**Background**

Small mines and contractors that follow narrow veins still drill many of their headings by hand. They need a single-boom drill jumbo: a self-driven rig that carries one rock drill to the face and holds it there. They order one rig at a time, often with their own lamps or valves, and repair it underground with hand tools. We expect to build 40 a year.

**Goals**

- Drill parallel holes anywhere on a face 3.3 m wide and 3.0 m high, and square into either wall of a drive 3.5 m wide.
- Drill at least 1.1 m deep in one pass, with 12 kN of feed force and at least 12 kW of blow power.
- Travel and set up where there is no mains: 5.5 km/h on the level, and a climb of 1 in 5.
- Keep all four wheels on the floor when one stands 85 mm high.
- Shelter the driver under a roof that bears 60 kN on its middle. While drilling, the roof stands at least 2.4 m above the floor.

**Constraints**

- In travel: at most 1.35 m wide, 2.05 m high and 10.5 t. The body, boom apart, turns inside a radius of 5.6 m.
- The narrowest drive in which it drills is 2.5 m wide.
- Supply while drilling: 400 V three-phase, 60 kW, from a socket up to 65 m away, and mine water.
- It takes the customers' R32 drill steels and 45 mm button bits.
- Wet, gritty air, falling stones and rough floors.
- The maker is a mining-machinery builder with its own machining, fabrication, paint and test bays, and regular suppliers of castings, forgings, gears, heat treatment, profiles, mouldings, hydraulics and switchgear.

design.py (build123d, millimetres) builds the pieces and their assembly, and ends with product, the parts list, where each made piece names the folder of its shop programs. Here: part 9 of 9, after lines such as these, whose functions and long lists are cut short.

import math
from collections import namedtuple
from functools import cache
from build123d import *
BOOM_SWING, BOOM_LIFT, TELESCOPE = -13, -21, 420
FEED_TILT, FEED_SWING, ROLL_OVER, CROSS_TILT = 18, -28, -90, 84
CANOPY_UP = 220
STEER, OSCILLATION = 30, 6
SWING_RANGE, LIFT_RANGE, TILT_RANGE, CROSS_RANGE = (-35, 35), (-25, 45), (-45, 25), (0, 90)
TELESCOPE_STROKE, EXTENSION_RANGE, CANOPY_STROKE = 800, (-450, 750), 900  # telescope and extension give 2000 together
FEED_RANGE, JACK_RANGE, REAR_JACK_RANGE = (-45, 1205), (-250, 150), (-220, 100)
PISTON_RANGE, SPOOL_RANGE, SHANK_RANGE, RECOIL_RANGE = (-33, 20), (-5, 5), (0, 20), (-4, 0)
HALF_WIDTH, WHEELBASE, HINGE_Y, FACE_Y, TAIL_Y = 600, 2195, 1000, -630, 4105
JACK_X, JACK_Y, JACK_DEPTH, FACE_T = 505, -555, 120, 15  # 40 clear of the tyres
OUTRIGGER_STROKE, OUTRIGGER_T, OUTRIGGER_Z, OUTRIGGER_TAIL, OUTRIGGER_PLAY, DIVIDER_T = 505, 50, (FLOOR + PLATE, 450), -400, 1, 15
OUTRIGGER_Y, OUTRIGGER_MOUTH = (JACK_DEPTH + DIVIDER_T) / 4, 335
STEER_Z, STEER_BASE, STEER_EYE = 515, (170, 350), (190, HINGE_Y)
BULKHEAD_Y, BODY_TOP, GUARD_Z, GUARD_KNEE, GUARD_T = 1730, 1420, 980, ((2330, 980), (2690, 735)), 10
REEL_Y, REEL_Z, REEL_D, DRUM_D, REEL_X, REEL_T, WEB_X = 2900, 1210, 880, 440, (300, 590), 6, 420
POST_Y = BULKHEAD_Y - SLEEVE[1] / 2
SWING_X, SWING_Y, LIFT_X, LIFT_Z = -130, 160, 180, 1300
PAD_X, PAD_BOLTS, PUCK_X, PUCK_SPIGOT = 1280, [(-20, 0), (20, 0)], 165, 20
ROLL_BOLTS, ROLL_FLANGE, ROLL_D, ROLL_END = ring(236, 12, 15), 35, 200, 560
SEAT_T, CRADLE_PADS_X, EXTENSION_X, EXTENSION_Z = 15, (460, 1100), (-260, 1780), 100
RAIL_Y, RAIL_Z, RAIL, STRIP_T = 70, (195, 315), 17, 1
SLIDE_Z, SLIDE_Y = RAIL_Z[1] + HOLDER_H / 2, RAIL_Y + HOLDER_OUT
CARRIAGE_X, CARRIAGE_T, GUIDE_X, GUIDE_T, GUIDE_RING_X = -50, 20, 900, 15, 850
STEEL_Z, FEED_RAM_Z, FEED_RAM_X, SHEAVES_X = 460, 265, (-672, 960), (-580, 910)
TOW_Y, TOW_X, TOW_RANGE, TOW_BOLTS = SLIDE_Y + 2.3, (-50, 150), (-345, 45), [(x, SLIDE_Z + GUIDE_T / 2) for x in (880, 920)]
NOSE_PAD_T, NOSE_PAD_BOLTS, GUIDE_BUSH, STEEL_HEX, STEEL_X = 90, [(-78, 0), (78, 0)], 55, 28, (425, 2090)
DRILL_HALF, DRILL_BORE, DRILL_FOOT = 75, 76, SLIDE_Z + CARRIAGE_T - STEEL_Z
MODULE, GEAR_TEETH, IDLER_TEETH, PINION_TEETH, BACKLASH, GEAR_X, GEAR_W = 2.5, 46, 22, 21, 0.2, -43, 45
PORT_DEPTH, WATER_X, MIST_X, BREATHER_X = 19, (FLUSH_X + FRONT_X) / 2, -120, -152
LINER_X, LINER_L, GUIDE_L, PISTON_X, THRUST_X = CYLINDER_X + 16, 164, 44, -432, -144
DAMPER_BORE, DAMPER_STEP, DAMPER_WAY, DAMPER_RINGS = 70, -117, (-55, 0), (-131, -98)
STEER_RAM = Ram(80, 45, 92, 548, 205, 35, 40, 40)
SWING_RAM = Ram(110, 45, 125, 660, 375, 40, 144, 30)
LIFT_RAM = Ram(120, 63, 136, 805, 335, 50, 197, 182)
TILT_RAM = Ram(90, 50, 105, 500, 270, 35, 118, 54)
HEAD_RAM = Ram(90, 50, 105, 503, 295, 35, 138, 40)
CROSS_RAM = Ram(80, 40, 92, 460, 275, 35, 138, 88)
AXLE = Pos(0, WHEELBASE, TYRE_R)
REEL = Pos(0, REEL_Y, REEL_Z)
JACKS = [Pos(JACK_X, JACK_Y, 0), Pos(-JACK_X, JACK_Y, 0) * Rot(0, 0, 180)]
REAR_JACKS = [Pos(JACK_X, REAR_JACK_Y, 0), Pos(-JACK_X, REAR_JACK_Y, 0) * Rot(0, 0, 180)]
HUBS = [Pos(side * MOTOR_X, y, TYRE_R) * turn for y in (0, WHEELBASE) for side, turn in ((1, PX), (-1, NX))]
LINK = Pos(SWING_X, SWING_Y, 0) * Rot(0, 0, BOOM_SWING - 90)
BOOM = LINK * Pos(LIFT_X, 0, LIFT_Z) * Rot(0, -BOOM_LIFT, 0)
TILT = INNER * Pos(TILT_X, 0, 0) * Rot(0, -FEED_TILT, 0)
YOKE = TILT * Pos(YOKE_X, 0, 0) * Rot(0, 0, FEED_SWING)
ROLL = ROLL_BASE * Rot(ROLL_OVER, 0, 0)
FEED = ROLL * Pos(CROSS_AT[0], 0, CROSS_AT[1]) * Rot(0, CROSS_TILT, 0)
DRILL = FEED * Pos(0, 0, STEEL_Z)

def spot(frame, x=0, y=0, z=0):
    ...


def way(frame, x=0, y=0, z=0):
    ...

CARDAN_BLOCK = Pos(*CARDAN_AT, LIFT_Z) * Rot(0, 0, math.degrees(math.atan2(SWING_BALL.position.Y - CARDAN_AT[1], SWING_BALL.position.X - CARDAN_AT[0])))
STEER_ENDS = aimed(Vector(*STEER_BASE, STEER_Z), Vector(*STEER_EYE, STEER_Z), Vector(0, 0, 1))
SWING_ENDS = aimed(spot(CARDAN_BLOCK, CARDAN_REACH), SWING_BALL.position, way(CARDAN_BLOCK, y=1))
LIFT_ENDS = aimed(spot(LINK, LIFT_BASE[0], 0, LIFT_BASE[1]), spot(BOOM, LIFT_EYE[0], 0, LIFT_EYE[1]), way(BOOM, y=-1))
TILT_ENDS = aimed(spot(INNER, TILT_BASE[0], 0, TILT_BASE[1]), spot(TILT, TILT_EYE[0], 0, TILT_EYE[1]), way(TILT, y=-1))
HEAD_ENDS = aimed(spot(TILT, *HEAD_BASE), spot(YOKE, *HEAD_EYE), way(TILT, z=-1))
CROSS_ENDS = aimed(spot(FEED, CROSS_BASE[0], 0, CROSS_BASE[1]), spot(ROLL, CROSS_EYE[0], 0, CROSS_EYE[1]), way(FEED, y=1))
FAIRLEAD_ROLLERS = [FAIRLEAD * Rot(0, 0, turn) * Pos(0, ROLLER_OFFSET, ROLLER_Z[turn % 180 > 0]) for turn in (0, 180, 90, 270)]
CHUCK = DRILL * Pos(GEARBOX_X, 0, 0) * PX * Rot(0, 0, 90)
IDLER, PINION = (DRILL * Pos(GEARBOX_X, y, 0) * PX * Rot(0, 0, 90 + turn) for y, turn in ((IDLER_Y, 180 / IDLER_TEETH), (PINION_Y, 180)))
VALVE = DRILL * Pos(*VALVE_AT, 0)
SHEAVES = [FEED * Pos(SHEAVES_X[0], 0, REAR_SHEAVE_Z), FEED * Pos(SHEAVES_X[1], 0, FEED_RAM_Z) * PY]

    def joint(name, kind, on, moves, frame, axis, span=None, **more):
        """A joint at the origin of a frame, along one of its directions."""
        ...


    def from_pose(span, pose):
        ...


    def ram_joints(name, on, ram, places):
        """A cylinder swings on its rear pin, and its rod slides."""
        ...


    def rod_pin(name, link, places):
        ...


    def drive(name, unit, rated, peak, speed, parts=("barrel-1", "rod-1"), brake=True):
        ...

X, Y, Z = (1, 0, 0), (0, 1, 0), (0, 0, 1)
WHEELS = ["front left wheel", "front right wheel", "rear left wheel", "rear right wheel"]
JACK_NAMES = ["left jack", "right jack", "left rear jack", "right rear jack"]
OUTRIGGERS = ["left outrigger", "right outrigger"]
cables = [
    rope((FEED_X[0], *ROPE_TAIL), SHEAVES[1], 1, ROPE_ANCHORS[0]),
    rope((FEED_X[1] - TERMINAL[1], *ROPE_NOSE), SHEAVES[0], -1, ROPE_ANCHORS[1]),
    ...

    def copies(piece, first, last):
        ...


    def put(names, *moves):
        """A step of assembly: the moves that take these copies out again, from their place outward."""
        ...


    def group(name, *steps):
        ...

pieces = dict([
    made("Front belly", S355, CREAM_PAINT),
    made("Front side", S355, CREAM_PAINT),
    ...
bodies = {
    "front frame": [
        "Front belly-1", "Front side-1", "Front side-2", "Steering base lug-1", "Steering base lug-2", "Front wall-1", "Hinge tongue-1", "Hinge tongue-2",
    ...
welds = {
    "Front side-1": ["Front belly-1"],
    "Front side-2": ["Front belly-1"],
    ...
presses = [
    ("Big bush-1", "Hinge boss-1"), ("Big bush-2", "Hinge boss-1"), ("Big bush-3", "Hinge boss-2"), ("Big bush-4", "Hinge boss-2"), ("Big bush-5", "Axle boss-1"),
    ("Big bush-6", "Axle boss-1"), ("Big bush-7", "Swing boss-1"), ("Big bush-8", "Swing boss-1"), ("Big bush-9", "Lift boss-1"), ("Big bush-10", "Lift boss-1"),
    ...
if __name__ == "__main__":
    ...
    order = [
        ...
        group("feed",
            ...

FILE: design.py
            put("Feed beam-1"),
            put(copies("Rail strip", 1, 4), way(FEED, x=2600)),
            group("extension bracket",
                put("Extension foot-1"),
                put("Extension lug-1", way(FEED, y=60)),
                put("Extension lug-2", way(FEED, y=-60)),
            ),
            put("@extension bracket", way(FEED, z=-20)),
            put(copies("Cap screw M12x35", 1, 6), way(FEED, z=-50)),
            group("feed cylinder",
                put(["Feed barrel-1", "Feed rod-1"]),
                group("front sheave",
                    put("Sheave-2"),
                    put(["Sheave bearing-2", "Sheave race-2"], way(FEED, y=30)),
                ),
                put("@front sheave", way(FEED, x=140)),
                put("Front sheave axle-1", way(FEED, y=110)),
                put("Set screw M8x16-1", way(FEED, z=30)),
            ),
            put("@feed cylinder", way(FEED, x=-1750)),
            group("carriage",
                group("carriage weldment",
                    put("Carriage plate-1"),
                    put("Rope anchor-1", way(FEED, x=490)),
                ),
                put("@carriage weldment"),
                put("Rope stop-2", way(FEED, x=-50)),
                put("Rope stop-3", way(FEED, x=490)),
                put(["Long holder-1", "Long holder-2"], way(FEED, z=-20)),
                put("Long pad-1", way(FEED, x=490)),
                put("Long pad-2", way(FEED, x=-490)),
                put(copies("Bolt M12x45", 1, 8), way(FEED, z=60)),
                put(["Set screw M8x40-1", "Set screw M8x40-2"], way(FEED, y=50)),
                put(["Set screw M8x40-3", "Set screw M8x40-4"], way(FEED, y=-50)),
                put(["Nut M8-1", "Nut M8-2"], way(FEED, y=20)),
                put(["Nut M8-3", "Nut M8-4"], way(FEED, y=-20)),
            ),
            put("@carriage", way(FEED, x=-1000)),
            put("Carriage stop-1", way(FEED, y=30)),
            put(["Bolt M10x45-1", "Bolt M10x45-2"], way(FEED, y=60)),
            put("Tail plate-1", way(FEED, x=-80)),
            put(copies("Bolt M10x40", 1, 4), way(FEED, x=-60)),
            put("Lock nut M20-1", way(FEED, x=-60)),
            put("Rope stop-1", way(FEED, x=-40)),
            put("Rear sheave axle-1", way(FEED, z=40)),
            group("rear sheave",
                put("Sheave-1"),
                put(["Sheave bearing-1", "Sheave race-1"], way(FEED, z=30)),
            ),
            put("@rear sheave", way(FEED, z=40)),
            put(["Cover post-1", "Cover post-2"], way(FEED, z=60)),
            put("Sheave cover-1", way(FEED, z=20)),
            put("Bolt M16x80-1", way(FEED, z=100)),
            put(["Bolt M10x80-1", "Bolt M10x80-2"], way(FEED, z=100)),
            put("Bundle arm-1", way(FEED, z=20)),
            put(["Bolt M10x25-15", "Bolt M10x25-16"], way(FEED, z=40)),
            group("middle guide",
                group("middle guide weldment",
                    put("Guide saddle-1"),
                    put("Guide ring-1", way(FEED, x=170)),
                ),
                put("@middle guide weldment"),
                put("Guide bush-1", way(FEED, x=180)),
                put("Circlip 55-1", way(FEED, x=-12)),
                put(["Short holder-1", "Short holder-2"], way(FEED, z=-20)),
                put("Short pad-1", way(FEED, x=220)),
                put("Short pad-2", way(FEED, x=-220)),
                put(copies("Bolt M12x40", 36, 39), way(FEED, z=60)),
                put(["Set screw M8x40-5", "Set screw M8x40-6"], way(FEED, y=50)),
                put(["Set screw M8x40-7", "Set screw M8x40-8"], way(FEED, y=-50)),
                put(["Nut M8-5", "Nut M8-6"], way(FEED, y=20)),
                put(["Nut M8-7", "Nut M8-8"], way(FEED, y=-20)),
            ),
            put("@middle guide", way(FEED, x=1080)),
            put("Tow bar-1", way(FEED, y=20)),
            put(["Bolt M8x20-23", "Bolt M8x20-24"], way(FEED, y=40)),
            put(["Tow roller-1", "Tow roller-2"], way(FEED, y=20)),
            put(["Bolt M10x25-17", "Bolt M10x25-18"], way(FEED, y=40)),
            put(copies("Bolt M10x16", 1, 3), way(FEED, y=-90)),
            group("nose",
                put("Nose plate-1"),
                put(["Nose box-1", "Nose box-2"], way(FEED, x=20)),
                put("Nose front-1", way(FEED, x=20)),
                put("Nose spigot-1", way(FEED, y=-20)),
                put("Nose lug-1", way(FEED, x=-20)),
            ),
            put("@nose", way(FEED, x=20)),
            put(copies("Bolt M10x40", 5, 8), way(FEED, x=160)),
            put(copies("Bolt M10x16", 4, 6), way(FEED, z=200)),
            group("rope tensioner",
                put("Rope terminal-1"),
                put("Nut M12-1", way(FEED, x=70)),
            ),
            put("@rope tensioner", way(FEED, x=-70), way(FEED, z=20)),
            put("Lock nut M12-4", way(FEED, x=120)),
            put(["Spray nozzle-1", "Spray nozzle-2"], way(FEED, x=-2630)),
            put("Guide bush-2", way(FEED, x=50)),
            put("Nose pad-1", way(FEED, x=20)),
            put(["Bolt M10x25-19", "Bolt M10x25-20"], way(FEED, x=120)),
        ),
        put("@feed", way(FEED, z=100)),
        put("Short holder-3", way(FEED, y=70)),
        put("Short holder-4", way(FEED, y=-70)),
        put("Short holder-5", way(FEED, y=70)),
        put("Short holder-6", way(FEED, y=-70)),
        put("Short pad-3", way(FEED, x=-230), way(FEED, y=30)),
        put("Short pad-4", way(FEED, x=230), way(FEED, y=-30)),
        put("Short pad-5", way(FEED, x=-230), way(FEED, y=30)),
        put("Short pad-6", way(FEED, x=230), way(FEED, y=-30)),
        put("Bolt M12x40-40", way(FEED, z=-40), way(FEED, x=-1180)),
        put("Bolt M12x40-41", way(FEED, z=-40), way(FEED, x=-1060)),
        put("Bolt M12x40-42", way(FEED, z=-40), way(FEED, x=1510)),
        put("Bolt M12x40-43", way(FEED, z=-40), way(FEED, x=1390)),
        put("Bolt M12x40-44", way(FEED, z=-40), way(FEED, x=70)),
        put("Bolt M12x40-45", way(FEED, z=-40), way(FEED, y=40)),
        put("Bolt M12x40-46", way(FEED, z=-40), way(FEED, x=870)),
        put("Bolt M12x40-47", way(FEED, z=-40), way(FEED, x=750)),
        put(["Set screw M8x40-9", "Set screw M8x40-10"], way(FEED, y=50)),
        put(["Set screw M8x40-11", "Set screw M8x40-12"], way(FEED, y=-50)),
        put(["Set screw M8x40-13", "Set screw M8x40-14"], way(FEED, y=50)),
        put(["Set screw M8x40-15", "Set screw M8x40-16"], way(FEED, y=-50)),
        put(["Nut M8-9", "Nut M8-10"], way(FEED, y=20)),
        put(["Nut M8-11", "Nut M8-12"], way(FEED, y=-20)),
        put(["Nut M8-13", "Nut M8-14"], way(FEED, y=20)),
        put(["Nut M8-15", "Nut M8-16"], way(FEED, y=-20)),
        put("Pin 20x70-3", way(FEED, y=80)),
        put("Circlip 20-7", way(FEED, y=12)),
        put("Circlip 20-8", way(FEED, y=-12)),
        put("Shelf stem-1", way(FEED, y=-70)),
        group("hose bracket",
            group("hose bracket weldment",
                put("Hose shelf-1"),
                put("Feed bulkhead-1", way(FEED, x=270)),
                put(copies("Shelf rib", 1, 3), way(FEED, z=30)),
            ),
            put("@hose bracket weldment"),
            put(copies("Bulkhead union", 7, 12), way(FEED, x=-310)),
            put(copies("Thin nut M20", 7, 12), way(FEED, x=250)),
            put(copies("Hose end", 13, 18), way(FEED, x=-250)),
            put(copies("Hose end", 19, 24), way(FEED, x=250)),
        ),
        put("@hose bracket", way(FEED, y=-20)),
        put(copies("Bolt M10x90", 1, 3), way(FEED, y=-110)),
        group("rock drill",
            put("Gear housing-1"),
            put(["Dowel 10x80-1", "Dowel 10x80-2"], way(FEED, x=-30)),
            put(["Needle cup 25-1", "Needle cage 25-1"], way(FEED, x=-90)),
            put("Bearing shim-1", way(FEED, x=-90)),
            put(["Bearing cup-1", "Bearing cone-1"], way(FEED, x=-90)),
            put("Chuck gear-1", way(FEED, x=-90)),
            put("Idler axle-1", way(FEED, x=-110)),
            group("idler",
                put("Idler gear-1"),
                put(["Needle cup 30-1", "Needle cage 30-1"], way(FEED, x=60)),
                put(["Needle cup 30-2", "Needle cage 30-2"], way(FEED, x=40)),
            ),
            put("@idler", way(FEED, x=-90)),
            put("Pinion-1", way(FEED, x=-90)),
            group("damper stop",
                put("Damper stop-1"),
                put(["Needle cup 40-1", "Needle cage 40-1"], way(FEED, x=40)),
                put(["Bearing cup-2", "Bearing cone-2"], way(FEED, x=40)),
            ),
            put("@damper stop", way(FEED, x=-160)),
            group("gear cover",
                put("Gear cover-1"),
                put("Small expander-5", way(FEED, z=-20)),
                put("Small expander-7", way(FEED, y=-20)),
                group("thrust sleeve",
                    put("Thrust sleeve-1"),
                    put("O-ring 65x3-1", way(FEED, x=-20)),
                    put("O-ring 71x3-9", way(FEED, x=30)),
                ),
                put("@thrust sleeve", way(FEED, x=100)),
            ),
            put("@gear cover", way(FEED, x=-140)),
            put(["Rotation motor-1", "Rotation shaft-1"], way(FEED, x=-50)),
            put(["Cap screw M12x35-7", "Cap screw M12x35-8"], way(FEED, x=-220)),
            put("Flushing housing-1", way(FEED, x=20)),
            group("front guide",
                put("Front guide-1"),
                put(["O-ring 71x3-3", "O-ring 71x3-4", "O-ring 71x3-5"], way(FEED, x=-50)),
                put("Front seal-1", way(FEED, x=40)),
            ),
            put("@front guide", way(FEED, x=-40)),
            put("Impact piston-1", way(FEED, x=-110)),
            group("drill cylinder",
                put("Drill cylinder-1"),
                put("Cylinder liner-1", way(FEED, x=200)),
                put(copies("Large expander", 1, 2), way(FEED, y=60)),
                put("Small expander-1", way(FEED, y=50)),
                put("Small expander-4", way(FEED, z=-20)),
                put("Small expander-6", way(FEED, y=-50)),
                put(["O-ring 20x2-1", "O-ring 22x2-1", "O-ring 16x2-1", "O-ring 16x2-2", "O-ring 18x2-1", "O-ring 12x2-1"], way(FEED, x=-20)),
                put(["O-ring 12x2-2", "O-ring 12x2-3", "O-ring 16x2-3"], way(FEED, x=20)),
            ),
            put("@drill cylinder", way(FEED, x=-260)),
            group("tail guide",
                put("Tail guide-1"),
                put(["O-ring 71x3-6", "O-ring 71x3-7", "O-ring 71x3-8"], way(FEED, x=50)),
                put("Tail seal-1", way(FEED, x=-40)),
            ),
            put("@tail guide", way(FEED, x=-80)),
            group("back head",
                put("Back head-1"),
                put("Large expander-3", way(FEED, z=30)),
                put("Valve expander-1", way(FEED, y=30)),
                put("Small expander-2", way(FEED, y=20)),
                put("Small expander-3", way(FEED, z=-20)),
                put("Valve spool-1", way(FEED, z=-150)),
                put("O-ring 32x2-1", way(FEED, z=-20)),
                put("O-ring 32x2-2", way(FEED, z=20)),
                put("Valve plug-1", way(FEED, z=-40)),
                put("Valve plug-2", way(FEED, z=40)),
            ),
            put("@back head", way(FEED, x=-60)),
            put(copies("Stud M16x655", 1, 4), way(FEED, x=-630)),
            put(copies("Lock nut M16", 1, 4), way(FEED, x=-40)),
            put("Shank adapter-1", way(FEED, x=290)),
            put("Stop ring-1", way(FEED, x=380)),
            group("flushing head",
                put("Flushing head-1"),
                put("O-ring 71x3-1", way(FEED, x=-40)),
                put("O-ring 71x3-2", way(FEED, x=40)),
                put("Water seal-1", way(FEED, x=-20)),
                put("Water seal-2", way(FEED, x=20)),
            ),
            put("@flushing head", way(FEED, x=330)),
            group("front head",
                put("Front head-1"),
                put("Front bush-1", way(FEED, x=70)),
            ),
            put("@front head", way(FEED, x=250)),
            put(copies("Cap screw M12x110", 1, 4), way(FEED, x=200)),
        ),
        put("@rock drill", way(FEED, z=30)),
        put(copies("Cap screw M12x35", 9, 16), way(FEED, z=200)),
        put(["Port plug-2", "Port plug-4"], way(FEED, y=-60)),
        put("Port plug-3", way(FEED, z=30)),
        put("Breather-1", way(FEED, z=30)),
        put(["Accumulator-1", "Accumulator-2"], way(FEED, x=-280)),
        put(copies("Hose nipple", 3, 6), way(FEED, y=60)),
        put("Coupling sleeve-1", way(FEED, x=70), way(FEED, y=180)),
        put("Drill steel-1", way(FEED, x=1670)),
        put("Button bit-1", way(FEED, x=70)),
    ]
    product = {
        "name": "Narrow-vein single-boom drill jumbo",
        "yearly": 40,
        "pieces": pieces,
        "bodies": bodies,
        "joins": [*([a, b, "weld"] for a, others in welds.items() for b in others), *([a, b, "press"] for a, b in presses)],
        "joints": [
            joint("steering", "hinge", "front frame", "rear frame", Pos(0, HINGE_Y, STEER_Z), Z, (-STEER, STEER)),
            *ram_joints("steering", "front frame", STEER_RAM, STEER_ENDS),
            joint("oscillation", "hinge", "rear frame", "rear axle", AXLE, Y, (-OSCILLATION, OSCILLATION), holds_by="load"),
            *(joint(wheel, "hinge", "front frame" if "front" in wheel else "rear axle", wheel, Pos(hub.position), X) for wheel, hub in zip(WHEELS, HUBS)),
            *(joint(name, "slide", "front frame", name, jack * Pos(OUTRIGGER_MOUTH - JACK_X, OUTRIGGER_Y, sum(OUTRIGGER_Z) / 2), X, (0, OUTRIGGER_STROKE)) for name, jack in zip(OUTRIGGERS, JACKS)),
            *(joint(name, "slide", outrigger, name, jack * Pos(0, 0, 380), (0, 0, -1), JACK_RANGE) for name, outrigger, jack in zip(JACK_NAMES, OUTRIGGERS, JACKS)),
            *(joint(name, "slide", "rear frame", name, jack * Pos(0, 0, 300), (0, 0, -1), REAR_JACK_RANGE) for name, jack in zip(JACK_NAMES[2:], REAR_JACKS)),
            joint("canopy", "slide", "rear frame", "canopy", Pos(0, POST_Y, BODY_TOP), Z, from_pose((0, CANOPY_STROKE), CANOPY_UP)),
            joint("reel", "hinge", "rear frame", "reel", REEL * Pos(WEB_X, 0, 0), X),
            *(joint(f"fairlead roller {k}", "hinge", "rear frame", f"fairlead roller {k}", place, X) for k, place in enumerate(FAIRLEAD_ROLLERS, 1)),
            joint("boom swing", "hinge", "front frame", "swing link", LINK * Pos(0, 0, LIFT_Z), Z, from_pose(SWING_RANGE, BOOM_SWING), after={"boom lift": -BOOM_LIFT}),  # clear of the jack beam
            joint("boom lift", "hinge", "swing link", "boom", BOOM, (0, -1, 0), from_pose(LIFT_RANGE, BOOM_LIFT), after={"boom swing": -BOOM_SWING}),  # between the jacks
            *ram_joints("lift", "swing link", LIFT_RAM, LIFT_ENDS),
            joint("cardan", "hinge", "front frame", "cardan", CARDAN_BLOCK, Z, (-35, 55)),
            *ram_joints("swing", "cardan", SWING_RAM, SWING_ENDS),
            joint("telescope", "slide", "boom", "inner boom", BOOM * Pos(PAD_X, 0, 0), X, from_pose((0, TELESCOPE_STROKE), TELESCOPE)),
            joint("feed tilt", "hinge", "inner boom", "tilt link", TILT, (0, -1, 0), from_pose(TILT_RANGE, FEED_TILT)),
            *ram_joints("tilt", "inner boom", TILT_RAM, TILT_ENDS),
            joint("feed swing", "hinge", "tilt link", "yoke", YOKE, Z, from_pose(SWING_RANGE, FEED_SWING)),
            *ram_joints("feed swing", "tilt link", HEAD_RAM, HEAD_ENDS),
            joint("roll-over", "hinge", "yoke", "roll-over", ROLL * Pos(ROLL_FLANGE, 0, 0), X, from_pose((-180, 180), ROLL_OVER)),
            joint("cross tilt", "hinge", "roll-over", "cradle", FEED, Y, from_pose(CROSS_RANGE, CROSS_TILT)),
            *ram_joints("cross", "cradle", CROSS_RAM, CROSS_ENDS),
            joint("feed extension", "slide", "cradle", "feed beam", FEED * Pos(CRADLE_PADS_X[0], 0, RAIL_Z[0]), X, EXTENSION_RANGE),
            joint("drill feed", "slide", "feed beam", "carriage", FEED * Pos(CARRIAGE_X, 0, RAIL_Z[1]), X, FEED_RANGE, after={"middle guide": TOW_RANGE[0]}),
            joint("feed stroke", "slide", "feed beam", "feed barrel", FEED * Pos(0, 0, FEED_RAM_Z), X, [end / 2 for end in FEED_RANGE]),
            *(joint(name, "hinge", "feed barrel", name, place, Z) for name, place in zip(("rear sheave", "front sheave"), SHEAVES)),
            # The middle guide rides on the beam's rails, where its pads' friction holds it until the carriage tows it
            joint("middle guide", "slide", "carriage", "middle guide", FEED * Pos(sum(TOW_X) / 2, TOW_Y + 4, SLIDE_Z + CARRIAGE_T / 2), X, TOW_RANGE, holds_by="load"),
            joint("drill rotation", "hinge", "carriage", "chuck", CHUCK, Z),
            joint("idler", "hinge", "carriage", "idler", IDLER, Z),
            joint("pinion", "hinge", "carriage", "pinion", PINION, Z),
            joint("shank float", "slide", "chuck", "drill string", CHUCK, Z, SHANK_RANGE, holds_by="load"),
            joint("recoil", "slide", "carriage", "recoil damper", DRILL * Pos(DAMPER_STEP, 0, 0), X, RECOIL_RANGE, holds_by="load"),
            joint("percussion", "slide", "carriage", "impact piston", DRILL * Pos(LINER_X + LINER_L / 2, 0, 0), X, (PISTON_RANGE[0], PISTON_RANGE[1] + SHANK_RANGE[1]), after={"shank float": SHANK_RANGE[1]}, holds_by="load"),
            joint("valve spool", "slide", "carriage", "valve spool", VALVE, Z, SPOOL_RANGE, holds_by="load"),
        ],
        "stops": [
            {"joint": "oscillation", "at": -OSCILLATION, "between": ["Axle flange-2", "Rear side-1"]},
            {"joint": "oscillation", "at": OSCILLATION, "between": ["Axle flange-2", "Rear side-2"]},
            {"joint": "drill feed", "at": FEED_RANGE[0], "between": ["Long holder-1", "Carriage stop-1"]},
            {"joint": "drill feed", "at": FEED_RANGE[1], "between": ["Guide saddle-1", "Nose plate-1"]},
            {"joint": "middle guide", "at": TOW_RANGE[0], "between": ["Tow bar-1", "Tow roller-2"]},
            {"joint": "middle guide", "at": TOW_RANGE[1], "between": ["Tow bar-1", "Tow roller-1"]},
            {"joint": "percussion", "at": PISTON_RANGE[0], "between": ["Impact piston-1", "Back head-1"]},
            {"joint": "percussion", "at": PISTON_RANGE[1] + SHANK_RANGE[1], "between": ["Impact piston-1", "Shank adapter-1"]},
            *({"joint": "valve spool", "at": end, "between": ["Valve spool-1", f"Valve plug-{k + 1}"]} for k, end in enumerate(SPOOL_RANGE)),
            {"joint": "shank float", "at": SHANK_RANGE[0], "between": ["Shank adapter-1", "Thrust sleeve-1"]},
            {"joint": "shank float", "at": SHANK_RANGE[1], "between": ["Shank adapter-1", "Stop ring-1"]},
            *({"joint": "recoil", "at": end, "between": ["Thrust sleeve-1", stop]} for end, stop in zip(RECOIL_RANGE, ("Gear cover-1", "Damper stop-1"))),
        ],
        "loops": [
            rod_pin("steering", "rear frame", STEER_ENDS),
            rod_pin("lift", "boom", LIFT_ENDS),
            {**rod_pin("swing", "boom", SWING_ENDS), "type": "ball", "axis": way(BOOM, *Z)},
            rod_pin("tilt", "tilt link", TILT_ENDS),
            rod_pin("feed swing", "yoke", HEAD_ENDS),
            rod_pin("cross", "roll-over", CROSS_ENDS),
        ],
        "couples": [
            {"follows": "feed stroke", "drive": "drill feed", "ratio": 0.5, "cable": True},
            {"follows": "idler", "drive": "drill rotation", "ratio": -GEAR_TEETH / IDLER_TEETH, "between": ["Idler gear-1", "Chuck gear-1"]},
            {"follows": "pinion", "drive": "idler", "ratio": -IDLER_TEETH / PINION_TEETH, "between": ["Pinion-1", "Idler gear-1"]},
        ],
        "rolls": {"along": [0, -1, 0], "wheels": [[wheel, f"Tyre-{k + 1}"] for k, wheel in enumerate(WHEELS)]},
        # Rated: at 210 bar on the shortest lever of the range, on a cylinder's weaker side (lift, tilt, jacks and canopy: on the side that lifts); peak: at the
        # 250 bar relief. Weight and speeding up ask 190 bar at most. The drill's thrust is held by the load-holding valves, which open at 350 bar: on the
        # shortest lever that is 43 kNm on the boom swing and 26 kNm on the feed swing, enough for 12 kN at any angle and reach.
        "drives": [
            *(drive(wheel, "Wheel", 3600, 4400, 235, (f"motor-{k + 1}", f"hub-{k + 1}")) for k, wheel in enumerate(WHEELS)),  # at 300 and 370 bar, in the closed loop
            drive("steering", "Steering", 11000, 13000, 12),
            *(drive(name, "Outrigger", 7600, 7600, 150, (f"barrel-{k + 1}", f"rod-{k + 1}"), brake=False) for k, name in enumerate(OUTRIGGERS)),  # relieved at 100 bar; they slide with the jacks up
            *(drive(name, "Jack", 105000, 125000, 60, (f"barrel-{k + 1}", f"rod-{k + 1}")) for k, name in enumerate(JACK_NAMES[:2])),
            *(drive(name, "Rear jack", 105000, 125000, 60, (f"barrel-{k + 1}", f"rod-{k + 1}")) for k, name in enumerate(JACK_NAMES[2:])),
            drive("canopy", "Canopy", 20000, 20000, 80),  # relieved at 65 bar, so that it doesn't buckle against the roof
            drive("reel", "Reel", 250, 320, 240, ("motor-1", "hub-1"), brake=False),  # its slip valve keeps the cable taut
            drive("boom swing", "Swing", 26000, 31000, 8),
            drive("boom lift", "Lift", 44000, 52000, 8),
            drive("telescope", "Telescope", 39000, 46000, 150),
            drive("feed tilt", "Tilt", 21500, 25500, 8),
            drive("feed swing", "Feed swing", 15500, 18500, 8),
            drive("roll-over", "Roll-over", 7500, 8900, 15, ("shaft-1", "housing-1")),
            drive("cross tilt", "Cross", 9600, 11400, 10),
            drive("feed extension", "Extension", 19500, 19500, 150),  # pushing, it is relieved at 100 bar; it buckles at 100 kN
            drive("drill feed", "Feed", 12000, 12000, 50, ("rod-1", "barrel-1"), brake=False),  # pushing, it is held to 125 bar by the drilling valve
            drive("drill rotation", "Rotation", 625, 700, 1200, ("motor-1", "shaft-1"), brake=False),  # at 175 bar, through 21 and 46 teeth
        ],
        "tools": [{"on": "Button bit-1", "at": spot(DRILL, STEEL_X[1] + 23), "payload_kg": 15}],
        "cables": cables,
        "order": order,
        "show": [
            {"move": {"boom lift": 30, "feed tilt": -27, "boom swing": 13, "feed swing": 28, **dict.fromkeys(JACK_NAMES, -200)}, "seconds": 1.2},
            {"move": {"roll": 500, "steering": 10, "reel": -70, "roll-over": 90, "cross tilt": -CROSS_TILT}, "seconds": 1.2},
            {"move": {"steering": 0, **dict.fromkeys(OUTRIGGERS, OUTRIGGER_STROKE)}, "seconds": 0.6},
            {"move": {**dict.fromkeys(JACK_NAMES, 0), "canopy": 400, "telescope": 350}, "seconds": 0.7},
            {"move": {"feed extension": 700, "boom swing": 30, "feed swing": 11}, "seconds": 0.8},
            {"move": {"drill feed": -TOW_RANGE[0], "middle guide": TOW_RANGE[0], "drill rotation": 420, "percussion": PISTON_RANGE[0], "valve spool": SPOOL_RANGE[1]}, "seconds": 0.6, "steady": True},
            {"move": {"drill feed": FEED_RANGE[1], "drill rotation": 1440, "percussion": PISTON_RANGE[1], "valve spool": SPOOL_RANGE[0]}, "seconds": 1.5, "steady": True},
        ],
        "spec": {
            "grams": 9100000, "volts": 400, "watts": 60000,
            "loads": [{"on": "Nose pad-1", "newtons": 12000, "way": way(FEED, -1)}],
            "flows": [{"of": "water", "bar": 15, "in": spot(DRILL, WATER_X, DRILL_HALF - 22), "out": spot(DRILL, STEEL_X[1] + 12), "bore": 6}],
        },
    }
